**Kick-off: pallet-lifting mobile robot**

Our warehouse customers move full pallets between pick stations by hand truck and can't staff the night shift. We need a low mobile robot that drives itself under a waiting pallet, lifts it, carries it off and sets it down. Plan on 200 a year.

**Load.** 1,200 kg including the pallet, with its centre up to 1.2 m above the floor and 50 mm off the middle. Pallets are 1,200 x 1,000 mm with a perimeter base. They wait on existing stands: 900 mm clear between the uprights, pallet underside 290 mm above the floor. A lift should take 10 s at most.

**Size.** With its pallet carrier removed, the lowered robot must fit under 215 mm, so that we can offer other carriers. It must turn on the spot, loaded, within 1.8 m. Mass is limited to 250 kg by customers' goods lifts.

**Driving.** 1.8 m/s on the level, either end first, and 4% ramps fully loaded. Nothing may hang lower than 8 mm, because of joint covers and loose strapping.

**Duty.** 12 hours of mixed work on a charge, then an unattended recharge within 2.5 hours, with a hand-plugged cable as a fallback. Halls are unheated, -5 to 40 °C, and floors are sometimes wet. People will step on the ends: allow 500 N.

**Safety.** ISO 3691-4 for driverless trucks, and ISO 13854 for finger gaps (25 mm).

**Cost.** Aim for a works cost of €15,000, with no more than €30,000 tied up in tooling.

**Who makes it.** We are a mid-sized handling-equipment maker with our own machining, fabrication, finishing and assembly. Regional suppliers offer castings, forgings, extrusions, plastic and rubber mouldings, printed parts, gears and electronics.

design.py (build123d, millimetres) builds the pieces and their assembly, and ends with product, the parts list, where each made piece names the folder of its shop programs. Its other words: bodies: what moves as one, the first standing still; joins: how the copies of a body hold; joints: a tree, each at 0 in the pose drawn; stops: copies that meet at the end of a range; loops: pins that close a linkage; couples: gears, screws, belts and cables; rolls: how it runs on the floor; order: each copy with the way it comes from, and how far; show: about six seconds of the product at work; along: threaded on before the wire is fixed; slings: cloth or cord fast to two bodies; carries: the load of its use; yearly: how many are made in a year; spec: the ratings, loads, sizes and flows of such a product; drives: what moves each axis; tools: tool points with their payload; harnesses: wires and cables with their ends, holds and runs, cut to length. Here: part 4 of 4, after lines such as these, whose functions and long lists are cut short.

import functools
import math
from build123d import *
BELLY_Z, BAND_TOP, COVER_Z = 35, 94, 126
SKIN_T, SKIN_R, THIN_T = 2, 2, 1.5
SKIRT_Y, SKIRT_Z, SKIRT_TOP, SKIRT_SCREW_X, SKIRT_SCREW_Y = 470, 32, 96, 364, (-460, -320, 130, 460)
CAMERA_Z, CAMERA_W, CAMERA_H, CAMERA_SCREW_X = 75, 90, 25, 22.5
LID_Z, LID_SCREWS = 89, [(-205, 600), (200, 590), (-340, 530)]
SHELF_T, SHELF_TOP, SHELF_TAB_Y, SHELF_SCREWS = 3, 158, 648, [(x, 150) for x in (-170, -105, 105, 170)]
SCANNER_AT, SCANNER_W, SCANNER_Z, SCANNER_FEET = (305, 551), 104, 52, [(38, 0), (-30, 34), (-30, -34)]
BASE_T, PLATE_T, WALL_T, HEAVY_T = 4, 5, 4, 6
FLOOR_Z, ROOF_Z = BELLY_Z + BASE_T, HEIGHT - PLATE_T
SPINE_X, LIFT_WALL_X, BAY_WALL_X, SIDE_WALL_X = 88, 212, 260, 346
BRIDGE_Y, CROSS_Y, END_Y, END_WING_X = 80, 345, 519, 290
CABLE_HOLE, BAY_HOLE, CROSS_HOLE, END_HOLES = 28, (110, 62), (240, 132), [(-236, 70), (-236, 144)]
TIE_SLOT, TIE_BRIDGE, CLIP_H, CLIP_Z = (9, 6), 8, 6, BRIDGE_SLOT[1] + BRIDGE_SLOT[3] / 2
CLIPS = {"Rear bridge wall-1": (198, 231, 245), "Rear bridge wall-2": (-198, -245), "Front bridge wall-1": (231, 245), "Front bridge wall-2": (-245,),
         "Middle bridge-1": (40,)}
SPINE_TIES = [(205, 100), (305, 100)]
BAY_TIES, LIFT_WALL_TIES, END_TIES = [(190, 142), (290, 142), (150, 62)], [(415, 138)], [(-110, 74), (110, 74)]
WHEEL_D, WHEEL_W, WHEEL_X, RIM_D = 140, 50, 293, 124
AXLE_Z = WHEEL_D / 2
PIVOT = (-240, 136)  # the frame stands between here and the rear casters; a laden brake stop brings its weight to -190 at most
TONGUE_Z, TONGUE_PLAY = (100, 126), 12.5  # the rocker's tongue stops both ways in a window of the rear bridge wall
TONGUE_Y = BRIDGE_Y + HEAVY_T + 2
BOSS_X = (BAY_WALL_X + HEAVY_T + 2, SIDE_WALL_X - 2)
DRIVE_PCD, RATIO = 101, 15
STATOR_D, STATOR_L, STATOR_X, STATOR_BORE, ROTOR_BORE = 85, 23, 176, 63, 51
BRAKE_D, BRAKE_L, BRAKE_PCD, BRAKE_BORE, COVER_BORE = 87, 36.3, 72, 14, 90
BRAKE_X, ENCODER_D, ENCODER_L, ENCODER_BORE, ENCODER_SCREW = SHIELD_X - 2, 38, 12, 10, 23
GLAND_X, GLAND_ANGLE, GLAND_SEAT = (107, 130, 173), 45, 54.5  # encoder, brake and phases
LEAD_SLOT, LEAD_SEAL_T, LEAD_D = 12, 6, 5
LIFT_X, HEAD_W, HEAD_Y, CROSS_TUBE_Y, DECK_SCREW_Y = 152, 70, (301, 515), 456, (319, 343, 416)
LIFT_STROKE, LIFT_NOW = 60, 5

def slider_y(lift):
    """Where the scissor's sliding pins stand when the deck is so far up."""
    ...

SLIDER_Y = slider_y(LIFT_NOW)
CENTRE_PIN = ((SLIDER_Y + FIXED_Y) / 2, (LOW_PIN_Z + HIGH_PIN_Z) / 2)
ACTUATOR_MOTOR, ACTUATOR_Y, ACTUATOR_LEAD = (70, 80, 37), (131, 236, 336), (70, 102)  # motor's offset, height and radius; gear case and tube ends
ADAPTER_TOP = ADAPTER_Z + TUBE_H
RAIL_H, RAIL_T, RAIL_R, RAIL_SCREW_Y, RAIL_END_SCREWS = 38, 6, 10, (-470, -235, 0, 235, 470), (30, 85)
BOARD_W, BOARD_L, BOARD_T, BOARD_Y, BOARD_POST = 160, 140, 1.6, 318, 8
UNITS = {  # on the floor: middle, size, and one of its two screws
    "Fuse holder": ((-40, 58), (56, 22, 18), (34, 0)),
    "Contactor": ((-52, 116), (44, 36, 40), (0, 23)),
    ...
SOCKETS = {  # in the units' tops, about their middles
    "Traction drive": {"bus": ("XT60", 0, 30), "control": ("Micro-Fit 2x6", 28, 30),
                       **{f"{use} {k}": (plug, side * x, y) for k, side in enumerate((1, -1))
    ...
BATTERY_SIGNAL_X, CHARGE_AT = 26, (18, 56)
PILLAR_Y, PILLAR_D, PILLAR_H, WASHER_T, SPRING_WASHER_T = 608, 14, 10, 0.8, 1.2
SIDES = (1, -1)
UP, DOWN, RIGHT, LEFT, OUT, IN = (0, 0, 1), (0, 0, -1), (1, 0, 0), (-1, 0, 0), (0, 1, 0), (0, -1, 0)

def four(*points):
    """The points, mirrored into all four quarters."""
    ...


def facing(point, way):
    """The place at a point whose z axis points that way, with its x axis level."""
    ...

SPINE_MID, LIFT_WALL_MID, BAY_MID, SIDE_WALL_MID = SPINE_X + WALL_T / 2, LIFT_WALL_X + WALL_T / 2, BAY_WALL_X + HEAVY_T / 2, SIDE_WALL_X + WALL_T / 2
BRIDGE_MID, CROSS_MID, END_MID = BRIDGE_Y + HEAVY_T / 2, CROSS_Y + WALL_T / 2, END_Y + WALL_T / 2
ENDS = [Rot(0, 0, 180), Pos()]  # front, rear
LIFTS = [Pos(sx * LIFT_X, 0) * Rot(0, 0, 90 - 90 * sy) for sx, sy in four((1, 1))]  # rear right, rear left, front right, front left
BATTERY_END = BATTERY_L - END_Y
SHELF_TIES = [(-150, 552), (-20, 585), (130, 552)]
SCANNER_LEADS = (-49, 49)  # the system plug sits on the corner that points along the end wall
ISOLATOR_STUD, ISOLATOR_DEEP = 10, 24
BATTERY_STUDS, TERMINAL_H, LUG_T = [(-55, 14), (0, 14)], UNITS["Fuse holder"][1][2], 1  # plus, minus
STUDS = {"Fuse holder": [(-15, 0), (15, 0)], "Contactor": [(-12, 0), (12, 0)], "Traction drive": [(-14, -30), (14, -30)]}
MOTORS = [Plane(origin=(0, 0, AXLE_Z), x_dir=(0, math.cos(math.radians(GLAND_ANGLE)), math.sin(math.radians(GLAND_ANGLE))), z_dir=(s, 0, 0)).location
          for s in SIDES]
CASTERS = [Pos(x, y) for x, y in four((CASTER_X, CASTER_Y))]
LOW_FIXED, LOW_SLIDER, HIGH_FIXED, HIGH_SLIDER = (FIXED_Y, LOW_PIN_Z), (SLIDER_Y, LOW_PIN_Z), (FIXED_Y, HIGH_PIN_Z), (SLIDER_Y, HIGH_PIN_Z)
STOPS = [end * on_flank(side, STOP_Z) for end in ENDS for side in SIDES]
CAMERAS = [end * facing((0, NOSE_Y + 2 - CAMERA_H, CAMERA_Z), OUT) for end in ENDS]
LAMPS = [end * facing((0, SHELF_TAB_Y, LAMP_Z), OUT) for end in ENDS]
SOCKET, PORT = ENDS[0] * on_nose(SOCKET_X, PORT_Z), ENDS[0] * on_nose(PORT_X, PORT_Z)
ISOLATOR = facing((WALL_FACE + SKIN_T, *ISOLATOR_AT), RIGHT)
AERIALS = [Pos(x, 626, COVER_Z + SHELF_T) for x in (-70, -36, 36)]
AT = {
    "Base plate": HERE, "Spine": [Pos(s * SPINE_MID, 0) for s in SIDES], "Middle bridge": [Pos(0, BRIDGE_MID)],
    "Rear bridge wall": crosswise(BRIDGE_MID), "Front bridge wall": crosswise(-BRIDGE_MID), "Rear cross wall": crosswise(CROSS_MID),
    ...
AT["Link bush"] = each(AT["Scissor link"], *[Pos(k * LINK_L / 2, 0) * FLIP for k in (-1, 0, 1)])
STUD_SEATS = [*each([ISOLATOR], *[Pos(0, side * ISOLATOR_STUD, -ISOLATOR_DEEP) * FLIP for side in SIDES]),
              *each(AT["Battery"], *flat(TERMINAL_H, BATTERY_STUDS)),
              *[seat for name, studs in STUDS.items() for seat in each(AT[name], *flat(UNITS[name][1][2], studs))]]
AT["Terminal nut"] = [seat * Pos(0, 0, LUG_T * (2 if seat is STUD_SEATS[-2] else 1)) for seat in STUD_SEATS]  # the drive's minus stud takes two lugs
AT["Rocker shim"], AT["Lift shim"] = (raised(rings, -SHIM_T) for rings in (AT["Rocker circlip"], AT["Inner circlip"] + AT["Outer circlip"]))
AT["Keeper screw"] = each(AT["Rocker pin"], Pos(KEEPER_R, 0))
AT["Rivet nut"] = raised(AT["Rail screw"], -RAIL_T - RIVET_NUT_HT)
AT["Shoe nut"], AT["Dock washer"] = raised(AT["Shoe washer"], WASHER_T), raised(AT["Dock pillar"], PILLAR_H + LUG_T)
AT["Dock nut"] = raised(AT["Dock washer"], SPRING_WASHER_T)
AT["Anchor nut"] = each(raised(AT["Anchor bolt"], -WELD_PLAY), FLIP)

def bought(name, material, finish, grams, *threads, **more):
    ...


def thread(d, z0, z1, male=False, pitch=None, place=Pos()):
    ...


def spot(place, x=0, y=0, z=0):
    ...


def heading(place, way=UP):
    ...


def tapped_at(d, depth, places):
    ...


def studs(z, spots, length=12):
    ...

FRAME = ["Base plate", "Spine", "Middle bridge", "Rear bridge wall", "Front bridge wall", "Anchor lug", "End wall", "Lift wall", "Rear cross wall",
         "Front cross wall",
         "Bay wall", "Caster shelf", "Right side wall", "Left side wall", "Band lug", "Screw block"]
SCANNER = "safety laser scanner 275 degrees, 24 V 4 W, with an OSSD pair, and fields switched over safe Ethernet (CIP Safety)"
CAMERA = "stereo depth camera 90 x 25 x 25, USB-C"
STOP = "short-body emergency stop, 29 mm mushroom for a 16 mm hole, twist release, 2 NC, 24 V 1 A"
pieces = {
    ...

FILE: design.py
    "Fuse holder": bought("fuse block 58 V: bolt-down fuse 63 A, and a 7.5 A blade fuse on a 6.3 tab", "PBT", "black plastic", 60,
                          *studs(TERMINAL_H, STUDS["Fuse holder"])),

    "Contactor": bought("DC contactor 100 A 60 V, coil 24 V 2 W with suppressor, NC mirror contact", "PBT", "black plastic", 190,
                        *studs(UNITS["Contactor"][1][2], STUDS["Contactor"])),
    "Traction drive": bought("two-axis motor controller 60 V 2 x 30 A, 60 A peak, with precharge, safe torque off, safe encoder outputs, fused 25 A bus outlet, "
                             "CAN, and brake outputs with their own 24 V inlet and a release input", "aluminium", "black anodised", 450,
                             *studs(UNITS["Traction drive"][1][2], STUDS["Traction drive"])),
    "Computer": bought("fanless computer 12 V 25 W with Ethernet switch, CAN, Wi-Fi and long-range radio", "aluminium", "aluminium", 650),
    "Safety controller": bought("safety controller 24 V 3 W, PL e, with speed monitor, contactor feedback and safe Ethernet (CIP Safety)", "PC", "yellow plastic", 220),
    "Inertial sensor": bought("inertial sensor, six axes, 24 V, CAN", "aluminium", "orange paint", 25),
    "Scanner body": bought(SCANNER, "aluminium", "black paint", 570, *tapped_at(5, 10, [facing((x, y, 0), DOWN) for x, y in SCANNER_FEET])),
    "Scanner hood": bought(SCANNER, "PC", "#10262e plastic", 100), "Scanner spacer": bought("aluminium spacer 5.3 x 12 x 13", "aluminium", "aluminium", 3),
    "Camera body": bought(CAMERA, "aluminium", "aluminium", 66, *tapped_at(3, 6, [facing((s * CAMERA_SCREW_X, 0, 0), DOWN) for s in SIDES])),
    "Camera glass": bought(CAMERA, "PC", "black plastic", 6),
    "Stop button collar": bought(STOP, "pa6", "yellow plastic", 10, thread(16, 0, -10, True, 1)), "Stop button head": bought(STOP, "pa6", "red plastic", 6),
    **dict.fromkeys(("Stop button nut", "Switch nut"), bought("round panel nut M16 x 1", "brass", "nickel", 3, thread(16, 0, 4, pitch=1))),
    "Key switch": bought("key switch 16 mm, 24 V 1 A", "brass", "chrome", 25, thread(16, 0, -12, True, 1)),
    "Push button": bought("push button 16 mm, momentary, 24 V 1 A", "stainless steel", "stainless steel", 14, thread(16, 0, -12, True, 1)),
    "Rocker switch": bought("snap-in rocker switch 22 x 30, 24 V 10 A", "pa6", "black plastic", 14),
    "Isolator": bought("battery isolator switch 100 A 60 V", "PBT", "red plastic", 90, thread(22, 0, 8, True, 1.5),
                       *studs(-ISOLATOR_DEEP, [(0, s * ISOLATOR_STUD) for s in SIDES], -10)),
    "Isolator nut": bought("round panel nut M22 x 1.5", "brass", "nickel", 9, thread(22, 0, 5, pitch=1.5)),
    "Charging socket": bought("locking power socket, two poles, 32 A", "pa6", "black plastic", 30),
    "Service port": bought("snap-in RJ45 panel coupler", "pa6", "dark grey plastic", 14),
    "Spot lamp": bought("blue LED spot lamp 24 V 1 W, M8", "PC", "#7f8cff plastic", 8, thread(8, 0, -12, True, 0.75)),
    "Lamp nut": bought("round panel nut M8 x 0.75", "brass", "nickel", 1, thread(8, 0, 3, pitch=0.75)),
    "Aerial": bought("self-adhesive aerial with coaxial lead", "ABS", "black plastic", 9),
    "Edge clip": bought("edge clip with cable tie saddle, for 3 to 6 mm plate", "pa6", "black plastic", 1.5),
    **{name: bought(f"rubber grommet for a 28 hole, {t} mm panel", "rubber", "black rubber", 2, flexible=True) for name,
       t in (("Wall grommet", WALL_T), ("Bay grommet", HEAVY_T))},
    "Grommet": bought("oblong rubber grommet for a 76 x 34 hole, 4 mm panel", "rubber", "black rubber", 4, flexible=True),
    "Edge strip": bought("self-adhesive rubber edge strip for 6 mm plate, cut to 270", "rubber", "black rubber", 4, flexible=True),
    "Board standoff": bought("male-female hexagon standoff M3 x 8 + 6, steel", "steel", "zinc steel", 1.6, thread(3, 0, -6, male=True),
                             thread(3, BOARD_POST, 1)),
    **{name: bought(f"female-female hexagon standoff M5 x {length}, steel", "steel", "zinc steel", grams, thread(5, 0, 12), thread(5, length, length - 12))
       for name, length, grams in (("Lid standoff", LID_Z - FLOOR_Z, 19), ("Skirt standoff", SKIRT_TOP - SKIN_T - FLOOR_Z, 21))},
    "Bellows": bought("rectangular lift-table bellows 1066 x 520, four folds", "coated fabric", "#18181a fabric", 450),
    "Pallet": bought("perimeter-base block pallet 1200 x 1000", "pine", "#3f83c2 paint", 28000, prop=True),
}


# ---------------------------------------------------------------- bodies, joins and joints

def every(*names):
    return [f"{name}-{k + 1}" for name in names for k in range(len(AT[name]))]


def share(k, units, *names):
    """The copies that belong to the kth of so many like units."""
    return [copy for name in names for copy in every(name)[k * len(AT[name]) // units:(k + 1) * len(AT[name]) // units]]


def place_of(copy):
    name, number = copy.rsplit("-", 1)
    return AT[name][int(number) - 1]


def joined(how, name, host):
    """Each copy with its share's copy of the host."""
    copies, hosts = every(name), every(host)
    return [[copy, hosts[k * len(hosts) // len(copies)], how] for k, copy in enumerate(copies)]


def shims_under(copies):
    """The shims of the lift circlips among these copies."""
    return [shim for shim, ring in zip(every("Lift shim"), every("Inner circlip", "Outer circlip")) if ring in copies]


def welds(copies, hosts):
    return [[a, b, "weld"] for a, b in zip(copies, hosts)]


SIDE_NAMES, CORNER_NAMES = ("right", "left"), ("rear right", "rear left", "front right", "front left")
ACTUATORS = ["Right hand actuator-1", "Left hand actuator-1", "Left hand actuator-2", "Right hand actuator-2"]
RODS = ["Actuator rod-1", "Left hand actuator rod-1", "Left hand actuator rod-2", "Actuator rod-2"]
CASTER_WHEELS = [f"{corner} {wheel}" for corner in CORNER_NAMES for wheel in ("caster", "caster twin")]
BRIDGES, CROSS_WALLS, SIDE_WALLS = every("Rear bridge wall", "Front bridge wall"), every("Rear cross wall", "Front cross wall"), every("Right side wall",
    "Left side wall")
ADAPTER_WELDMENT = ("Side tube", "Cross tube", "Corner tube", "End tube", "Adapter foot")
RIVETED_TUBES = [tube for k in (1, 2) for tube in len(RAIL_SCREW_Y) * [f"Side tube-{k}"] + sorted(len(RAIL_END_SCREWS) * share(k - 1, 2, "Corner tube"))]
ROCKER_SWING = round(math.degrees(math.atan(TONGUE_PLAY / (BRIDGE_Y + HEAVY_T - PIVOT[0]))), 2)  # 12.6 mm at the wheel against the casters: a 5.9% ramp
ROD_RANGE = [round(slider_y(0) - SLIDER_Y, 2), round(slider_y(LIFT_STROKE) - SLIDER_Y, 2)]

joins = [  # all welds are MAG fillets, stitched on the long seams
    *[[copy, "Base plate-1", "weld"] for copy in every(*FRAME[1:]) if not copy.startswith(("Caster shelf", "Screw block"))],
    *welds(every("Spine"), 2 * every("Middle bridge")), *welds(BRIDGES, 2 * every("Spine")), *welds(every("Anchor lug"), [b for b in BRIDGES for _ in SIDES]),
    *welds(2 * every("End wall"), sorted(2 * every("Spine"))), *welds(every("Lift wall"), sorted(2 * every("End wall"))[::-1]),
    *welds(every("Lift wall"), CROSS_WALLS),
    *welds(2 * every("Bay wall"), BRIDGES + CROSS_WALLS), *welds(4 * SIDE_WALLS, BRIDGES + CROSS_WALLS),
    *welds(every("Caster shelf"), every("Lift wall")), *welds(every("Caster shelf"), CROSS_WALLS),
    *welds(every("Screw block"), BRIDGES + 2 * every("Lift wall")), *welds(share(1, 3, "Screw block"), CROSS_WALLS),
    *joined("weld", "Rocker boss", "Rocker arm"), *joined("weld", "Rocker pad", "Rocker arm"),
    *joined("weld", "Corner tube", "Side tube"), *welds(every("Corner tube"), ["End tube-2", "End tube-1", "End tube-1", "End tube-2"]),
    *welds(2 * every("Cross tube"), sorted(2 * every("Side tube"))), *joined("weld", "Adapter foot", "Cross tube"),
    *joined("press", "Rocker bush", "Rocker boss"), *joined("press", "Link bush", "Scissor link"),
    *joined("glue", "Stator", "Motor housing"), *joined("glue", "Magnet ring", "Rotor shaft"), *joined("glue", "Lead seal", "Brake cover"),
    *joined("glue", "Splash guard", "Spine"), *joined("glue", "Cover rest", "Nose shelf"), *joined("press", "Blanking plug", "Top plate"),
    *joined("press", "Ball bearing inner ring", "Rotor shaft"), *joined("press", "Taper bearing cup", "Wheel hub"), *joined("press", "Shaft seal", "Wheel hub"),
    *joined("press", "Taper bearing cone", "Axle"), *joined("overmould", "Tyre", "Wheel rim"),
    *joined("snap", "Rocker circlip", "Rocker pin"), *joined("snap", "Inner circlip", "Short lift pin"), *joined("snap", "Outer circlip", "Long lift pin"),
    *joined("press", "Cover standoff", "Nose shelf"), *joined("press", "Light standoff", "Nose shelf"),  # self-clinching, undercuts not drawn
    *[[nut, cover, "press"] for nut, cover in zip(every("Clinch nut"), 4 * every("Shoulder cover"))],  # self-clinching too
    *[[nut, tube, "crimp"] for nut, tube in zip(every("Rivet nut"), RIVETED_TUBES)],  # drawn unset; the neck folds up behind the wall
    *joined("crimp", "Post nut", "Cross tube"),
    *[[aerial, "Nose shelf-2", "glue"] for aerial in every("Aerial")],
    *joined("glue", "Right light strip", "End cover"), *joined("glue", "Left light strip", "End cover"),
    *joined("glue", "Magnet", "Hinge block"), *joined("press", "Flap pin", "Hinge block"),
    *joined("snap", "Rocker switch", "Switch panel"), *joined("snap", "Service port", "Front band"),
    *[[clip, plate, "clamp"] for clip, plate in zip(every("Edge clip"), [plate for plate, row in CLIPS.items() for _ in row])],
    *[[strip, plate, "glue"] for strip, plate in zip(every("Edge strip"), BRIDGES)],
    *joined("glue", "Bellows", "Lower bellows frame"), *joined("glue", "Bellows", "Upper bellows frame"),  # hook-and-loop tape, parted for service
    *[["Pallet-1", tube, "rests"] for tube in every("Side tube", "End tube", "Cross tube")],
]
bodies = {"frame": [], "deck": every("Lift head", "Deck plate", "Deck screw", "Side rim", "End rim", "Upper bellows frame", "Rim screw", "Pallet post",
                                     "Post nut", "Post screw",
                                     *ADAPTER_WELDMENT, "Adapter screw", "Rivet nut", "Guide rail", "Rail screw", "Pallet")}
joints, loops, couples, stops, drives = [], [], [], [], []


def hinge(name, on, at, axis=RIGHT, moves=None, **more):
    joints.append({"name": name, "type": "hinge", "on": on, "moves": moves or name, "at": at, "axis": axis, **more})


for k, (side, s) in enumerate(zip(SIDE_NAMES, SIDES)):
    rocker, wheel, rotor, flap, n = f"{side} rocker", f"{side} wheel", f"{side} rotor", f"{side} flap", k + 1
    bodies[rocker] = share(k, 2, "Rocker arm", "Rocker boss", "Rocker pad", "Rocker bush", "Lead seal", "Motor housing", "Stator", "Ball bearing outer ring",
                           "Wave washer", "Bearing shield",
                           "Brake body", "Brake screw", "Encoder body", "Encoder screw", "Brake cover", "Tie screw", "Motor cap", "Cap screw", "Signal gland",
                           "Power gland",
                           "Reducer housing", "Wheel hub", "Hub screw", "Taper bearing cup", "Shaft seal") + share(k + 2, 4, "Caster plate", "Caster screw")
    bodies[wheel] = share(k, 2, "Axle", "Axle nut", "Axle key", "Taper bearing cone", "Reducer carrier", "Wheel rim", "Tyre", "Wheel screw")
    bodies[rotor] = share(k, 2, "Rotor shaft", "Magnet ring", "Ball bearing inner ring", "Motor key", "Brake disc", "Encoder disc", "Set screw", "Reducer sun")
    bodies[flap] = [f"Flap-{n}"]
    hinge(rocker, "frame", [s * sum(BOSS_X) / 2, *PIVOT], range=[-ROCKER_SWING, ROCKER_SWING], holds_by="load")  # it follows an uneven floor
    hinge(wheel, rocker, [s * (WHEEL_X + WHEEL_W / 2), 0, AXLE_Z])
    hinge(rotor, rocker, [s * STATOR_X, 0, AXLE_Z])
    hinge(flap, "frame", spot(AT["Flap"][k]), [0, s, 0], range=[0, 90], holds_by=[f"Magnet-{2 * n}", f"Flap-{n}"])
    couples.append({"follows": rotor, "drive": wheel, "ratio": RATIO, "between": [f"Reducer sun-{n}", f"Reducer carrier-{n}"], "unit": True})
    drives.append({"joint": wheel, "by": [f"Stator-{n}", f"Magnet ring-{n}"], "rated": 34, "peak": 55, "speed": 1640,
                   "brake": True})  # 2.4 N m x 15 x 0.95, peak limited to 35 A; 2 m/s
    stops += [{"joint": rocker, "at": way * ROCKER_SWING, "between": [f"Rocker arm-{n}", f"Rear bridge wall-{n}"]} for way in SIDES]
    stops += [{"joint": flap, "at": at, "between": [f"Flap-{n}", f"Hinge block-{2 * n}"]} for at in (0, 90)]

for k, (corner, lift) in enumerate(zip(CORNER_NAMES, LIFTS)):
    swivel, n = f"{corner} swivel", k + 1
    bodies[swivel] = [f"Caster fork-{n}"]
    hinge(swivel, "frame" if k < 2 else f"{SIDE_NAMES[k - 2]} rocker", spot(CASTERS[k], z=76), UP)
    for caster, copy in zip(CASTER_WHEELS[2 * k:], share(k, 4, "Caster wheel")):
        bodies[caster] = [copy]
        hinge(caster, swivel, spot(place_of(copy)))

    push, inner, outer = f"{corner} lift", f"{corner} inner links", f"{corner} outer links"
    cheeks, rollers, short, long = (share(k, 4, name) for name in ("Lift cheek", "Lift roller", "Short lift pin", "Long lift pin"))
    bodies[push] = [RODS[k]]
    bodies[inner] = [*share(2 * k, 8, "Scissor link", "Link bush", "Inner circlip"), short[0], *rollers[:2], long[1], *share(3 * k + 1, 12, "Outer circlip")]
    bodies[outer] = [*share(2 * k + 1, 8, "Scissor link", "Link bush", "Link spacer"), *long[::2], *rollers[2:], f"Roller spacer-{n}",
                     *share(3 * k, 12, "Outer circlip"), *share(3 * k + 2, 12, "Outer circlip")]
    bodies["deck"] += [*cheeks[2:], short[1], *share(2 * k + 1, 8, "Inner circlip")]
    for body in (inner, outer):
        bodies[body] += shims_under(bodies[body])
    bodies["deck"] += shims_under(share(2 * k + 1, 8, "Inner circlip"))
    joins += welds(cheeks, 2 * [f"Lift foot-{n}"] + 2 * [f"Lift head-{n}"])
    joints.append({"name": push, "type": "slide", "on": "frame", "moves": push, "at": spot(lift, 0, *LOW_SLIDER), "axis": heading(lift, OUT),
                   **({} if k else {"range": ROD_RANGE})})
    hinge(inner, push, spot(lift, 0, *LOW_SLIDER))
    hinge(outer, "frame", spot(lift, 0, *LOW_FIXED))
    loops.append({"between": [inner, outer], "at": spot(lift, 0, *CENTRE_PIN), "axis": RIGHT})
    loops.append({"between": ["deck", outer], "type": "slot", "along": OUT, "at": spot(lift, 0, *HIGH_SLIDER), "axis": RIGHT})
    if k:
        loops.append({"between": ["deck", inner], "at": spot(lift, 0, *HIGH_FIXED), "axis": RIGHT})
    else:
        hinge("deck", inner, spot(lift, 0, *HIGH_FIXED))
        stops += [{"joint": push, "at": ROD_RANGE[0], "between": ["Deck plate-1", "Top plate-1"]},
                  {"joint": push, "at": ROD_RANGE[1], "between": [rollers[0], cheeks[0]]}]
    drives.append({"joint": push, "by": [ACTUATORS[k], RODS[k]], "rated": 10000, "peak": 10000, "speed": 9, "brake": True})


# ---------------------------------------------------------------- order of assembly

def put(copies, way=UP, travel=200):
    return {"put": copies, "from": list(way), "travel": travel}


def axially(copies, travel=30, way=UP):
    """Each copy comes along its own z axis (or another way of its own); those that come the same way share a step."""
    ways = {}
    for copy in copies:
        ways.setdefault(tuple(round(v, 5) + 0.0 for v in heading(place_of(copy), way)), []).append(copy)
    return [put(same, direction, travel) for direction, same in ways.items()]


def group(name, first, *steps):
    return {"group": name, "steps": [{"put": first}, *steps]}


def rocker_steps(k):
    side, out, back = SIDE_NAMES[k], heading(MOTORS[k]), heading(MOTORS[k], DOWN)
    own, radial = functools.partial(share, k, 2), heading(MOTORS[k], RIGHT)
    rear_ball, front_ball = (share(2 * k + j, 4, "Ball bearing outer ring", "Ball bearing inner ring") for j in (0, 1))
    outer_taper, inner_taper = (share(2 * k + j, 4, "Taper bearing cup", "Taper bearing cone") for j in (0, 1))
    return [
        group(f"{side} rotor", own("Rotor shaft"), put(own("Magnet ring"), back, 110), put(rear_ball, back, 70), put(front_ball, out, 40),
              put(own("Motor key"), radial, 30)),
        group(f"{side} motor", own("Motor housing"), put(own("Stator"), back, 60), put([f"@{side} rotor"], back, 100), put(own("Wave washer"), back, 60),
              put(own("Bearing shield"), back, 80),
              put(own("Brake body", "Brake disc"), back, 60), put(own("Brake screw"), back, 60), put(own("Encoder body", "Encoder disc"), back, 30),
              put(own("Encoder screw"), back, 30), *axially(own("Set screw"), 20),
              put(own("Reducer housing", "Reducer sun", "Reducer carrier"), out, 40), put(own("Brake cover"), back, 70), put(own("Tie screw"), back, 140),
              put(own("Signal gland", "Lead seal", "Power gland"), radial, 20), put(own("Motor cap"), back, 20), put(own("Cap screw"), back, 30)),
        group(f"{side} hub", own("Wheel hub"), put(outer_taper, out, 40), put(own("Shaft seal"), out, 20), put(own("Axle"), out, 100),
              put(inner_taper, back, 70),
              put(own("Axle nut"), back, 60),
              *[{"put": [key], "path": [list(Vector(heading(place_of(key))) * 6), list(Vector(back) * 40)]} for key in own("Axle key")]),
        group(f"{side} wheel", own("Wheel rim"), put(own("Tyre"), out, 60)),
        group(f"{side} rocker", own("Rocker arm"), put(own("Rocker boss"), out, 30), put(own("Rocker pad"), DOWN, 30), *axially(own("Rocker bush")),
              put(share(k + 2, 4, "Caster plate", "Caster fork", "Caster wheel"), DOWN, 40), put(share(k + 2, 4, "Caster screw"), DOWN, 110)),
        {"put": [f"@{side} rocker"], "path": [[0, BRIDGE_Y - TONGUE_Y - 1, 0], [0, 0, 200]]},
        put(own("Rocker pin"), out, 110), put(own("Keeper screw"), out, 15), put(own("Rocker shim"), back, 15), put(own("Rocker circlip"), back, 15),
        put([f"@{side} motor"], DOWN, 140), put([f"@{side} hub"], out, 150), put(own("Hub screw"), out, 130), put([f"@{side} wheel"], out, 100),
        put(own("Wheel screw"), out, 60), put(own("Wheel cover"), out, 40), put(own("Wheel cover screw"), out, 40),
    ]


def lift_steps(k):
    name, own = f"{CORNER_NAMES[k]} lift", functools.partial(share, k, 4)
    cheeks, rollers, spacers, short, long = (own(piece) for piece in ("Lift cheek", "Lift roller", "Link spacer", "Short lift pin", "Long lift pin"))
    links = [group(f"{name} link {j + 1}", [link], *axially(share(4 * k + j, 16, "Link bush"))) for j, link in enumerate(own("Scissor link"))]
    hang = [put([f"@{name} link {j + 1}"], heading(place_of(link)), 40) for j, link in enumerate(own("Scissor link"))]
    return [
        *links, group(f"{name} head", own("Lift head"), put(cheeks[2:], DOWN, 40), *axially(rollers[2:]), put(own("Roller spacer"), DOWN, 60)),
        group(name, own("Lift foot"), put(cheeks[:2], UP, 40), *axially(rollers[:2]), put([ACTUATORS[k], RODS[k]], UP, 80), *hang[:2],
              *axially(short[:1], 120),
              put([f"@{name} head"], UP, 80), *axially(short[1:], 120), *axially(spacers), *hang[2:], *axially(long, 130),
              *axially(shims_under(own("Inner circlip", "Outer circlip")), 15), *axially(own("Inner circlip", "Outer circlip"), 15)),
        put([f"@{name}"]), *axially(own("Foot screw")), *axially(own("Anchor bolt"), 60), *axially(own("Anchor nut"), 20),
    ]


def nose_steps(k):
    end, own, out = ("front", "rear")[k], functools.partial(share, k, 2), heading(ENDS[k], OUT)
    return [
        group(f"{end} camera", own("Camera bezel"), put(own("Camera body", "Camera glass"), out, 40), *axially(own("Camera screw"))),
        put([f"@{end} camera"]), *axially(own("Bezel screw")),
        group(f"{end} shelf", own("Nose shelf"), put(own("Cover standoff", "Light standoff"), DOWN, 40), *axially(own("Spot lamp")),
              *axially(own("Lamp nut"), 20)),
        put([f"@{end} shelf"]), *axially(own("Shelf screw"), 12),
    ]


order = [
    {"put": ["Base plate-1"]}, *[put(every(name)) for name in FRAME[1:]],
    *[step for k in range(4) for step in lift_steps(k)], *rocker_steps(0), *rocker_steps(1),
    *[put(share(k, 4, "Caster plate", "Caster fork", "Caster wheel"), DOWN, 100) for k in (0, 1)], put(share(0, 2, "Caster screw"), DOWN, 110),
    {"put": every("Edge clip"), "path": [[0, 0, -12], [0, 20, 0]]}, put(every("Edge strip"), OUT, 15),
    *axially(every("Grommet"), 15, DOWN), *axially(every("Wall grommet", "Bay grommet"), 15),
    put(every("Splash guard")), put(["Battery-1"]), put(every(*UNITS, "Board standoff")), put(every("Unit screw")),
    put(["Main board-1"]), put(every("Board screw")),
    *[group(f"dock shoe {k + 1}", share(k, 2, "Dock insulator"), put(share(k, 2, "Dock shoe"), DOWN, 20), *axially(share(k, 2, "Shoe screw")),
            *axially(share(k, 2, "Shoe washer")), *axially(share(k, 2, "Shoe nut"))) for k in (0, 1)],
    put(["@dock shoe 1"]), put(["@dock shoe 2"]), put(every("Insulator screw")),
    put(every("Front band", "Rear band")), *axially(every("Band tab screw", "Band screw")),
    *[step for k in range(4) for step in axially(share(k, 4, "Stop button collar", "Stop button head"), 40)], *axially(every("Stop button nut"), 30),
    *axially(every("Charging socket", "Service port")), *axially(every("Socket screw")), *axially(every("Socket nut"), 25),
    put(every("Scanner spacer", "Lid standoff", "Skirt standoff")), *[put(share(k, 2, "Scanner body", "Scanner hood")) for k in (0, 1)],
    *axially(every("Scanner screw", "Standoff screw")),
    *nose_steps(0)[:3], *nose_steps(1)[:3],
    group("switch panel", ["Switch panel-1"], *axially(every("Key switch", "Rocker switch", "Push button")), *axially(every("Switch nut"))),
    group("isolator panel", ["Isolator panel-1"], put(["Isolator-1"], LEFT, 40), *axially(["Isolator nut-1"]), *axially(every("Terminal nut")[:2])),
    *axially(every("Dock pillar")), *axially(every("Dock screw")),
    put(["@switch panel"], LEFT, 80), put(["@isolator panel"], RIGHT, 80), *axially(every("Panel screw")),
    *axially(every("Dock washer"), 15), *axially(every("Terminal nut", "Dock nut")[2:], 15),
    put(every("End lid")), put(every("Lid screw", "Bezel lid screw")), *axially(every("Battery screw")), *nose_steps(0)[3:], *nose_steps(1)[3:],
    put(every("Light board", "Aerial", "Cover rest")), put(every("Light screw")),
    *axially(every("Hinge block"), 40, RIGHT), *axially(every("Hinge screw", "Magnet"), 40), *axially(every("Flap"), 40, RIGHT),
    *axially(every("Flap pin"), 18),
    put(["Right skirt-1"], RIGHT, 60), put(["Left skirt-1"], LEFT, 60), put(every("Skirt screw")),
    *[group(f"{side} shoulder", [f"Shoulder cover-{k + 1}"], *axially(every("Clinch nut")[k::2])) for k, side in enumerate(SIDE_NAMES)],
    group("top", ["Top plate-1"], put(["@right shoulder"], DOWN, 30), put(["@left shoulder"], DOWN, 30), *axially(every("Shoulder cover screw")),
          put(every("Blanking plug"), DOWN, 30)),
    put(["@top"]), put(every("Plate screw")),
    *[group(f"blue cover {k + 1}", [f"End cover-{k + 1}"], put(share(k, 2, "Right light strip", "Left light strip"), UP, 60)) for k in (0, 1)],
    put(["@blue cover 1"]), put(["@blue cover 2"]), put(every("Cover screw")),
    *[put(every(*names)) for names in (["Lower bellows frame"], ["Frame screw"], ["Deck plate"], ["Deck screw"], ["Bellows"], ["Side rim", "End rim"],
                                       ["Upper bellows frame"], ["Rim screw"])],
    group("adapter", ["Side tube-1"], put(every("Cross tube"), LEFT, 40), put(["Side tube-2"], LEFT, 40), put(every("Corner tube")), put(every("End tube")),
          put(every("Adapter foot"), DOWN, 40),
          *axially(every("Rivet nut", "Post nut")), *axially(every("Guide rail"), 60, RIGHT), *axially(every("Rail screw"))),
    put(["@adapter"]), put(every("Adapter screw")), put(every("Pallet post")), put(every("Post screw")), put(["Pallet-1"]),
]


# ---------------------------------------------------------------- wiring
# Rails
#   BAT    48 V, 50 A (90 A peak): battery with its 80 A fuse, isolator, 63 A fuse, contactors K1 and K2 in series, traction drive; 16 mm2 silicone (100 A).
#   CHARGE 58 V, 32 A: socket or dock shoes to the battery's two XT90 inlets, each dead until it is charged and fused at 40 A; 4 mm2 silicone (42 A).
#   +48M   48 V, 20 A: the drive's fused bus outlet to J1, and on through four 8 A fuses to the lifts, which run only at standstill.
#   +48V   48 V, 3.2 A: the 7.5 A fuse, ahead of the contactors, to J2. The main board makes +24V (1.5 A), +24VB (2 A) and +12V (2.5 A) of it.
#   +24V   safety controller, scanners, lights, sounder, inertial sensor, the drive's logic.    +12V   computer, and its two cameras by USB.
#   +24VB  the two brakes (1.7 A), by J10 and the drive's brake outputs. It stays live in a stop.
# Drivers and inputs
#   Wheel motors (22 A, 35 A peak), brakes and encoders: the two channels of the traction drive; a harness each for phases, brake and encoder.
#   FREE, from its rocker switch to the drive's release input, lifts the brakes of a robot that stands, to be pushed; the safety controller then keeps the torque off.
#   Lift actuators (5 A): their own drivers, on CAN; J3 to J6. CAN runs at 250 kbit/s in a star of arms under 1 m, closed by 60 ohm at its middle.
#   Stop buttons (two chains through all four) and the scanners' outputs: safety controller, by J7, J8 and J9. It feeds the coils of K1 and K2 (J12) and the
#   drive's safe torque off (J10), so that a stop cuts wheels and lifts and lets the brakes fall. The mirror contacts of K1 and K2 lie in series (MIRROR1,
#   MIRROR2): with one contactor welded there is no reset. Each button and scanner has a jacketed cable of its own.
#   Scanner fields: the safety controller takes each wheel's speed and direction from SPEEDA and SPEEDB, and picks the fast, slow, turning or docking field
#   of each scanner over safe Ethernet; the computer's switch only passes the telegrams on. There is no fan.

CAN, SPEEDS = ["CANH", "CANL"], [f"SPEED{track}{wheel}" for wheel in (1, 2) for track in "AB"]
PINS = {  # the main board's plugs: the nets of each unit, from pin 1 on
    "J1": {"bus": ["GND", "+48M"]}, "J2": {"fuse": ["+48V"], "minus": ["GND"]},
    **{f"J{3 + k}": {"actuator": [f"LIFT{k + 1}", "GND", *CAN]} for k in range(4)},
    **{f"J{7 + k}": {"scanner": ["+24V", "GND", f"OSSDA{k}", f"OSSDB{k}"],
                     **{f"stop {j}": [f"STOP{chain}{2 * k + j + step}" for chain in "AB" for step in (0, 1)] for j in (0, 1)},
                     **{f"light {j}": ["+24V", f"LIGHT{2 * k + j}"] for j in (0, 1)}, "lamp": ["+24V", f"SPOT{k}"]} for k in (0, 1)},
    "J9": {"safety": ["+24V", "GND", *CAN, "STOPA0", "STOPB0", "STOPA4", "STOPB4", "OSSDA0", "OSSDB0", "OSSDA1", "OSSDB1",
                      "COIL1", "COIL2", "MIRROR2", "STO1", "STO2", *SPEEDS, "KEY", "RESET", "FREE"]},
    "J10": {"control": ["+24V", "GND", *CAN, "STO1", "STO2", *SPEEDS, "FREE", "+24VB"]}, "J11": {"computer": ["+12V", "GND", *CAN]},
    "J12": {"coil 1": ["COIL1", "GND", "+24V", "MIRROR1"], "coil 2": ["COIL2", "GND", "MIRROR1", "MIRROR2"],
            "battery": ["WAKE", "GND", *CAN], "sensor": ["+24V", "GND", *CAN]},
    "J13": {"key": ["+24V", "KEY"], "run": ["RUN", "GND"], "free": ["+24V", "FREE"], "start": ["WAKE", "GND"], "reset": ["+24V", "RESET"]},
}
COLOURS = {"+": "red", "GND": "black", "CANH": "yellow", "CANL": "green", "STO": "orange", "OSSD": "grey", "LI": "blue", "SP": "violet", "COIL": "brown",
           "": "white"}
LENGTHS = {
    "isolator": [155, 130, 240, 168, 115, 73, 73], "fused link": [140], "series link": [58], "plus link": [120], "minus link": [134], "lift bus": [77],
    "logic supply": [130, 185, 115], "drive control": [95], "safety": [95], "computer": [75], "contactors": [185, 90, 90, 150, 115],
    "safety network": [115], "right encoder": [43.5, 200],
    "right brake": [8, 211], "right phases": [22.5, 270], "left encoder": [43.5, 200], "left brake": [8, 211], "left phases": [22.5, 270],
    "rear right lift": [360],
    "rear left lift": [360], "front right lift": [230, 325], "front left lift": [230, 325], "panel": [80, 265, 115, 168, 145, 70, 70, 80, 95, 115],
    "front": [110, 130, 100, 105, 245, 115, 175, 115, 105, 135, 285, 220, 245, 170, 130, 130, 180, 210, 120, 65, 140, 160, 100, 150, 110],
    "rear": [105, 120, 100, 105, 230, 135, 290, 230, 245, 170, 130, 130, 180, 210, 120, 65, 140, 160, 100], "aerials": [170, 90, 165, 65, 165, 85],
    "charger": [178],
    "dock": [90, 128],
}
harnesses = []


def harness(name, after, ends, holds, runs, wires=(), cables=()):
    """Runs are written without their free lengths, which stand in LENGTHS in the same order."""
    free, laid = iter(LENGTHS.get(name, ())), []
    for run in runs:
        run = run if isinstance(run, dict) else {"via": run}
        via = [entry for stop in run["via"][:-1] for entry in ([stop, next(free, 0)] if isinstance(stop, str) else [list(stop)])]
        laid.append({**run, "via": via + run["via"][-1:]})
    harnesses.append({"name": name, "after": after, "ends": ends, "holds": holds, "runs": laid, "wires": list(wires), "cables": list(cables)})


def braided(*via):
    return {"via": list(via), "cover": "braid"}


def on_board(ref):
    return {"board": "Main board-1", "ref": ref, "keyed": "by length and label"}


def end(copy, by, at, out, **more):
    return {"on": copy, "by": by, "at": list(at), "out": list(out), **more}


def plugged(unit, use):
    plug, x, y = SOCKETS[unit][use]
    return end(f"{unit}-1", plug, spot(AT[unit][0], x, y, UNITS[unit][1][2]), UP, row=RIGHT, keyed="by length and label")


def on_stud(copy, k, out):
    unit = copy.split("-")[0]
    return end(copy, "ring M6", spot(place_of(copy), *STUDS[unit][k], UNITS[unit][1][2]), out, row=UP)


def tie(copy, at, along=OUT):
    return {"tie": copy, "at": list(at), "along": list(along)}


def clipped(d, **numbers):
    """Ties for a bundle so thick, under the edge clips of these numbers."""
    return {name: tie(f"Edge clip-{n}", spot(AT["Edge clip"][n - 1], z=-CLIP_H - d / 2)) for name, n in numbers.items()}


def breakout(at, along):
    return {"at": list(at), "along": list(along)}


def pinned(ref, size="AWG24", amps=0.3):
    """A wire from each pin of a main board plug to its unit."""
    pins = [(unit, k + 1, net) for unit, nets in PINS[ref].items() for k, net in enumerate(nets)]
    return [[net, f"{ref}.{n + 1}", f"{unit}.{pin}", f"{size} {next(colour for start, colour in COLOURS.items() if net.startswith(start))}", amps] for n,
            (unit, pin, net) in enumerate(pins)]


def jacketed(ref, unit, kind, d):
    """One unit's wires from a main board plug, as the cores of a cable; colours to DIN 47100."""
    wires = [wire for wire in pinned(ref) if wire[2].startswith(unit)]
    return {"kind": kind, "d": d, "from": ref, "to": unit,
            "cores": [[net, a.split(".")[1], b.split(".")[1], colour, amps]
                      for (net, a, b, _, amps), colour in zip(wires, ("white", "brown", "green", "yellow"))]}


def ready_made(kind, d, a, b, amps=0):
    return {"kind": kind, "d": d, "from": a, "to": b, "amps": amps}


INSIDE_DONE, STUD_Z = "Panel screw-8", FLOOR_Z + TERMINAL_H
BAY_RUN_X = BAY_WALL_X - 7

harness("isolator", INSIDE_DONE,
        {"battery": end("Battery-1", "ring M6", spot(STUD_SEATS[2]), RIGHT, row=UP), "fuse": on_stud("Fuse holder-1", 1, RIGHT),
         **{name: end("Isolator-1", "ring M6", spot(ISOLATOR, 0, side * ISOLATOR_STUD, -ISOLATOR_DEEP), OUT, row=LEFT, after="Isolator nut-1")
            for name, side in zip(("in", "out"), SIDES)}},  # bolted to the isolator on the bench
        {**clipped(15, bridge=9, aft=2, fore=6), "bay": breakout((BAY_MID + 6, -BAY_HOLE[0], BAY_HOLE[1]), RIGHT)},
        [["battery", (-15, 20, 85), (28, 45, 130), "bridge"], ["fuse", (12, 48, 75), (34, 50, 115), "bridge"],
         braided("bridge", (56, 108, 140), (90, 112, 143), (135, 118, 156), (195, 118, 153), "aft"),
         braided("aft", (231, 50, 140), (229, 0, 149), (231, -50, 140), "fore") | {"dressed": True}, braided("fore", (238, -110, 100), (240, -110, 75), "bay"),
         ["bay", (310, -108, 70), "in"], ["bay", (310, -108, 54), "out"]],
        [["BAT", "battery.1", "in.1", "16 mm2 silicone red", 50], ["BAT_ON", "out.1", "fuse.1", "16 mm2 silicone red", 50]])
for name, net, a, b, colour, points in (
        ("fused", "BAT_FUSED", on_stud("Fuse holder-1", 0, IN), on_stud("Contactor-1", 0, IN), "red", [(-60, 26, 80), (-64, 46, 103), (-64, 80, 89)]),
        ("series", "BAT_K1", on_stud("Contactor-1", 1, RIGHT), on_stud("Contactor-2", 0, LEFT), "red", [(0, 116, 85)]),
        ("plus", "BAT_K2", on_stud("Contactor-2", 1, OUT), on_stud("Traction drive-1", 1, IN), "red", [(56, 152, 96), (36, 140, 100), (22, 132, 80)]),
        ("minus", "GND", end("Battery-1", "ring M6", spot(STUD_SEATS[3]), OUT, row=UP), on_stud("Traction drive-1", 0, IN), "black",
         [(-4, 55, 76), (-2, 83, 80)])):
    run = braided("a", *points, "b") if name == "fused" else ["a", *points, "b"]  # the fused link lies beside the middle bridge's edge
    harness(f"{name} link", INSIDE_DONE, {"a": a, "b": b}, {}, [run], [[net, "a.1", "b.1", f"16 mm2 silicone {colour}", 50]])
harness("lift bus", INSIDE_DONE, {"J1": on_board("J1"), "bus": plugged("Traction drive", "bus")}, {}, [["J1", (0, 243, 105), "bus"]],
        pinned("J1", "AWG12 silicone", 20))
harness("logic supply", INSIDE_DONE,
        {"J2": on_board("J2"), "fuse": end("Fuse holder-1", "spade 6.3", spot(AT["Fuse holder"][0], z=TERMINAL_H), UP),
         "minus": on_stud("Traction drive-1", 0, OUT) | {"at": spot(STUD_SEATS[-2], z=LUG_T)}},
        {"spine": tie("Spine-2", (3 - SPINE_X, *SPINE_TIES[0]))},
        [{"via": ["J2", (-76, 285, 100), "spine"], "cover": "twisted"}, ["spine", (-70, 140, 104), (-48, 83, 104), "fuse"],
         ["spine", (-70, 180, 84), (-40, 180, 74), (-20, 190, 74), "minus"]], pinned("J2", "AWG18", 3.2))
harness("drive control", INSIDE_DONE, {"J10": on_board("J10"), "control": plugged("Traction drive", "control")}, {},
        [braided("J10", (26, 252, 100), "control")], [[net, a, b, size, 1.9 if net in ("+24VB", "GND") else amps] for net, a, b, size, amps in pinned("J10", "AWG22")])
harness("safety", INSIDE_DONE, {"J9": on_board("J9"), "safety": plugged("Safety controller", "signals")}, {}, [["J9", (52, 394, 110), "safety"]], pinned("J9"))
harness("safety network", INSIDE_DONE, {"safety": plugged("Safety controller", "network"), "switch": plugged("Computer", "network")}, {},
        [["safety", (36, 496, 138), "switch"]], cables=[ready_made("Cat6", 4.5, "safety", "switch")])
harness("computer", INSIDE_DONE, {"J11": on_board("J11"), "computer": plugged("Computer", "supply")}, {},
        [{"via": ["J11", (-34, 395, 100), "computer"], "cover": "twisted"}], pinned("J11", "AWG20", 2.1))
harness("contactors", INSIDE_DONE,
        {"J12": on_board("J12"), "sensor": plugged("Inertial sensor", "signals"),
         "battery": end("Battery-1", "Micro-Fit 2x2", (BATTERY_SIGNAL_X, BATTERY_END + 14, STUD_Z), UP, row=RIGHT, keyed="by length and label"),
         **{f"coil {k + 1}": end(f"Contactor-{k + 1}", "spade 4.8", spot(AT["Contactor"][k], side * 22, -8, 20), (side, 0, 0), row=UP, pitch=8) for k,
            side in enumerate(SIDES)}},
        {"fork": breakout((0, 135, 104), OUT)},
        [braided("J12", (-14, 250, 112), (-4, 190, 108), "fork"), ["fork", (-4, 100, 85), (-6, 104, 58), "coil 1"],
         ["fork", (8, 100, 85), (8, 104, 58), "coil 2"],
         ["fork", (8, 83, 100), (18, 30, 92), "battery"], ["fork", (28, 83, 92), "sensor"]], pinned("J12"))

for k, (side, s) in enumerate(zip(SIDE_NAMES, SIDES)):
    radial = heading(MOTORS[k], RIGHT)
    for use, unit, gland, x, r, points, kind, d, cores in (
            ("encoder", "Encoder body", f"Signal gland-{k + 1}", GLAND_X[0], ENCODER_D / 2, [(104, 83, 134), (90, 122, 130), (55, 155, 112)],
             "6x0.14 screened cable", 5,
             [(net, colour, 0.1) for net, colour in zip(("5V", "0V", "SIN+", "SIN-", "COS+", "COS-"), ("red", "blue", "white", "brown", "pink", "black"))]),
            ("brake", "Brake body", f"Lead seal-{k + 1}", GLAND_X[1], BRAKE_D / 2, [(128, 83, 136), (90, 134, 132), (62, 158, 108)], "2x0.5 cable", LEAD_D,
             [("BRAKE+", "brown", 0.9), ("BRAKE-", "blue", 0.9)]),
            ("phases", "Stator", f"Power gland-{k + 1}", GLAND_X[2], 40, [(170, 83, 140), (140, 132, 144), (90, 158, 138), (48, 182, 116)],
             "3x3.3 silicone cable", 9,
             [(net, colour, 22) for net, colour in zip("UVW", ("brown", "black", "grey"))])):
        harness(f"{side} {use}", INSIDE_DONE, {"motor": end(f"{unit}-{k + 1}", "lead", spot(MOTORS[k], r, 0, x), radial),
            "drive": plugged("Traction drive", f"{use} {k}") | {"fitted_in_place": True}},
                {"gland": {"by": gland, "at": spot(place_of(gland), z=LEAD_SEAL_T / 2 if use == "brake" else 8), "along": radial}},
                [["motor", "gland", *[(s * u, v, w) for u, v, w in points], "drive"]],
                cables=[{"kind": kind, "d": d, "from": "motor", "to": "drive",
                         "cores": [[net, str(n), str(n), colour, amps] for n, (net, colour, amps) in enumerate(cores, 1)]}])

for k, (corner, (s, way)) in enumerate(zip(CORNER_NAMES, four((1, 1)))):
    ref, lead = f"J{3 + k}", (s * (LIFT_X + ACTUATOR_LEAD[0]), way * (ACTUATOR_Y[0] - 4), ACTUATOR_LEAD[1])
    points = [(200, 96, 110), (172, 125, 125), (150, 225, 127), (90, 282, 128)] if way > 0 else [(180, 170, 136), (90, 264, 138)]
    cores = [[net, str(n), str(n), colour, amps] for n,
             (net, colour, amps) in enumerate(zip(PINS[ref]["actuator"], ("red", "black", "yellow", "green"), (5, 5, 0.1, 0.1)), 1)]
    harness(f"{corner} lift", INSIDE_DONE, {ref: on_board(ref), "actuator": end(ACTUATORS[k], "lead", lead, (0, -way, 0))},
            {} if way > 0 else clipped(6.4, aft=1 if s > 0 else 4),
            [["actuator", *[(s * 212, -83, 127), (s * 205, 0, 143), "aft"] * (way < 0), *[(s * x, y, z) for x, y, z in points], ref]],
            cables=[{"kind": "4x0.75 cable, two twisted pairs", "d": 6.4, "from": "actuator", "to": ref, "cores": cores}])

SWITCHES = {"key": "Key switch-1", "run": "Rocker switch-1", "free": "Rocker switch-2", "start": "Push button-1", "reset": "Push button-2"}
harness("panel", INSIDE_DONE,
        {"J13": on_board("J13"), **{name: end(copy, "spade 4.8" if "Rocker" in copy else "spade 2.8", spot(place_of(copy), z=-20 if "Rocker" in copy else -22),
            RIGHT, row=UP, pitch=8) for name, copy in SWITCHES.items()}},
        {**clipped(6, aft=5, fore=8), "spine": tie("Spine-2", (5 - SPINE_X, *SPINE_TIES[1]), IN), "wall": tie("Bay wall-2", (4 - BAY_WALL_X, *BAY_TIES[0])),
         "bay": tie("Bay wall-4", (-BAY_WALL_X - HEAVY_T - 4, -BAY_TIES[2][0], BAY_TIES[2][1]))},
        [braided("J13", (-70, 336, 98), "spine", (-78, 280, 112), (-90, 266, 128), (-150, 240, 142), (-225, 232, 146), "wall", "aft", "fore", (-244, -108, 90),
                 (-263, -110, 62), "bay"),
         *[["bay", (-292, place_of(copy).position.Y / 2 - 90, 58), name] for name, copy in SWITCHES.items()]], pinned("J13"))

for k, (name, s) in enumerate(zip(("front", "rear"), SIDES)):
    at, across, inward, ref = functools.partial(spot, ENDS[k]), heading(ENDS[k], RIGHT), heading(ENDS[k], IN), f"J{7 + k}"
    ends = {ref: on_board(ref), "usb": plugged("Computer", f"camera {k}"), "lan": plugged("Computer", f"scanner {k}"),
            "camera": end(f"Camera body-{k + 1}", "USB-C", spot(CAMERAS[k]), inward, row=across),
            "lamp": end(f"Spot lamp-{k + 1}", "solder", spot(LAMPS[k], z=-12), inward, row=across, pitch=2.5, after="Light screw-1"),
            **{use: end(f"Scanner body-{k + 1}", "lead", at(SCANNER_AT[0] - math.hypot(*SCANNER_LEADS) - 7, SCANNER_AT[1], z), heading(ENDS[k], LEFT)) for use,
               z in (("scanner", 62), ("data", 75))}}
    for j in (0, 1):
        ends[f"stop {j}"] = end(f"Stop button collar-{2 * k + j + 1}", "solder", spot(STOPS[2 * k + j], z=-28), heading(STOPS[2 * k + j], DOWN), row=UP,
                                pitch=3)
        ends[f"light {j}"] = {"board": f"Light board-{2 * k + j + 1}", "ref": "J1", "after": "Light screw-1"}
    holds = {"fork": breakout((s * 66, 395, 140), OUT), "slot": breakout((s * 72, 308, 138), (s, -0.5, 0)),
             "wall": tie(f"Lift wall-{3 - k}", at(-LIFT_WALL_X - WALL_T - 7, *LIFT_WALL_TIES[0])),
             **{f"low {j}": tie(f"End wall-{k + 1}", at(x, END_Y + WALL_T + 7, z), across) for j, (x, z) in enumerate(END_TIES)},
             **{f"high {j}": tie(f"Nose shelf-{k + 1}", at(x, y, COVER_Z + SHELF_T + 3), across) for j, (x, y) in enumerate(SHELF_TIES)}}
    if k:  # the rear trunk swings wide of the lift head
        holds["bay"] = tie("Bay wall-2", (-BAY_RUN_X, *BAY_TIES[1]))
        onward = [(-125, 274, 133), (-205, 250, 130), (-243, 262, 136), "bay"]
    else:  # the front trunk runs past the right drive
        holds |= clipped(13.5, aft=3, fore=7) | {f"bay {j}": tie(copy, (BAY_RUN_X, y, BAY_TIES[0][1])) for j,
            (copy, y) in enumerate([("Bay wall-1", BAY_TIES[0][0]), ("Bay wall-3", -BAY_TIES[0][0]), ("Bay wall-3", -BAY_TIES[1][0])])}
        onward = [(130, 285, 143), (225, 255, 143), "bay 0", "aft", (245, 0, 146), "fore", "bay 1", "bay 2"]
    runs = [["usb", (s * 55, 432, 135), "fork"], ["lan", (s * 55, 446, 138), "fork"], ["fork", (s * 58, 340, 140), "slot"],
            braided(ref, (s * 44, 332, 115), "slot"),
            braided("slot", *onward, at(-CROSS_HOLE[0], CROSS_MID, CROSS_HOLE[1]), "wall"),
            braided("wall", at(-226, 462, 110), at(-234, 500, 74), at(-234, END_MID, 70), at(-200, 552, 72), "low 0", at(0, 534, 78), "low 1"),
            braided("low 0", at(-85, 545, 70), at(-120, 572, 66), at(-230, 578, 65), "stop 1"), ["low 0", at(-40, 548, 78), at(-2, 595, 76), "camera"],
            ["low 1", at(170, 542, 64), "scanner"], ["low 1", at(170, 542, 75), "data"], ["low 1", at(190, 566, 68), at(240, 590, 65), "stop 0"],
            braided("wall", at(-235, END_MID, 142), at(-205, 542, 134), "high 0"),
            ["high 0", at(-135, 546, 138), at(-160, 538, 144), at(-200, 546, 147), "light 1"], ["high 1", at(-2, 605, 135), "lamp"],
            ["high 0", "high 1", "high 2", at(190, 546, 144), "light 0"]]
    cables = [ready_made("USB cable", 4, "usb", "camera", 0.7), ready_made("Cat6", 4.5, "lan", "data"),
              jacketed(ref, "scanner", "4x0.25 cable", 4.3), *[jacketed(ref, f"stop {j}", "4x0.14 cable", 3.7) for j in (0, 1)]]
    lighting = [[net + ">LED" * net.startswith("LIGHT"), a, b, *rest] for net, a, b, *rest in pinned(ref) if b.startswith(("light", "lamp"))]
    if not k:
        ends |= {"service": plugged("Computer", "service"),
                 "port": end("Service port-1", "RJ45", spot(PORT, z=-22), heading(PORT, DOWN), row=heading(PORT, RIGHT))}
        runs += [["service", (55, 462, 138), "fork"], ["low 1", at(140, 552, 76), "port"]]
        cables.append(ready_made("Cat6", 4.5, "service", "port"))
    harness(name, INSIDE_DONE, ends, holds, runs, lighting, cables)

harness("aerials", "Light screw-1",
        {**{f"radio {k}": plugged("Computer", f"aerial {k}") for k in range(3)},
         **{f"aerial {k}": end(f"Aerial-{k + 1}", "lead", spot(AERIALS[k], 0, -20, 5), IN) for k in range(3)}},
        {"window": {"by": "tape", "on": "Nose shelf-2", "at": [-14, 555, COVER_Z + SHELF_T + 3], "along": OUT}},
        [run for k in range(3) for run in ([f"radio {k}", (12 * k - 44, 465, 134), (4 * k - 18, END_MID, 140), "window"],
                                           ["window", (AERIALS[k].position.X / 2 - 7, 578, 142), f"aerial {k}"])],
        cables=[ready_made("coax", 2.8, f"radio {k}", f"aerial {k}") for k in range(3)])
CHARGE_WIRE, CHARGE_AMPS = "4 mm2 silicone", 32
INLETS = [end("Battery-1", "XT90", (side * CHARGE_AT[0], -END_Y, CHARGE_AT[1]), IN, row=RIGHT, keyed="either inlet may be used") for side in SIDES]
harness("charger", INSIDE_DONE,
        {"battery": INLETS[0], "socket": end("Charging socket-1", "screw", spot(SOCKET, z=-22), heading(SOCKET, DOWN), row=heading(SOCKET, RIGHT), pitch=10)},
        {},
        [["battery", (24, -560, 58), (60, -576, 64), (125, -580, 68), "socket"]],
        [["CHARGE", "battery.2", "socket.1", f"{CHARGE_WIRE} red", CHARGE_AMPS], ["GND", "battery.1", "socket.2", f"{CHARGE_WIRE} black", CHARGE_AMPS]])
harness("dock", INSIDE_DONE,
        {"battery": INLETS[1], **{pole: end(f"Dock pillar-{k + 1}", "ring M5", spot(AT["Dock pillar"][k], z=PILLAR_H), OUT, row=UP) for k,
                                  pole in enumerate(("plus", "minus"))}}, {},
        [["battery", (-45, -568, 53), "plus"], ["battery", (0, -570, 50), (45, -578, 51), "minus"]],
        [["CHARGE", "battery.2", "plus.1", f"{CHARGE_WIRE} red", CHARGE_AMPS], ["GND", "battery.1", "minus.1", f"{CHARGE_WIRE} black", CHARGE_AMPS]])

LIFT = f"{CORNER_NAMES[0]} lift"
PAYLOAD_KG = 1200
product = {
    "name": "Ultra-low pallet-lifting mobile robot",
    "yearly": 200,
    "pieces": pieces, "bodies": bodies, "joins": joins, "joints": joints, "loops": loops, "couples": couples, "stops": stops, "drives": drives,
    "slings": [["Bellows-1", "frame", "deck"]],
    "rolls": {"along": IN, "wheels": [list(pair) for pair in zip([f"{side} wheel" for side in SIDE_NAMES] + CASTER_WHEELS, every("Tyre", "Caster wheel"))]},
    "tools": [{"on": "Deck plate-1", "at": [0, 0, ADAPTER_TOP], "payload_kg": PAYLOAD_KG}],
    "carries": [{"on": every("Side tube", "Cross tube"), "newtons": round(9.81 * PAYLOAD_KG)}],
    "order": order,
    "harnesses": harnesses,
    "show": [
        {"light": True, "seconds": 0.3}, {"move": {LIFT: ROD_RANGE[0]}, "seconds": 0.8}, {"move": {LIFT: ROD_RANGE[1]}, "seconds": 1.5},
        {"move": {"roll": 600}, "seconds": 1.5},
        {"move": {"roll": 540, **{f"{corner} swivel": 180 for corner in CORNER_NAMES}}, "seconds": 0.7}, {"move": {"roll": 300}, "seconds": 0.8},
        {"move": {LIFT: 0}, "seconds": 0.8}],
    "spec": {"grams": 227000, "volts": 48, "run_hours": 12},
}
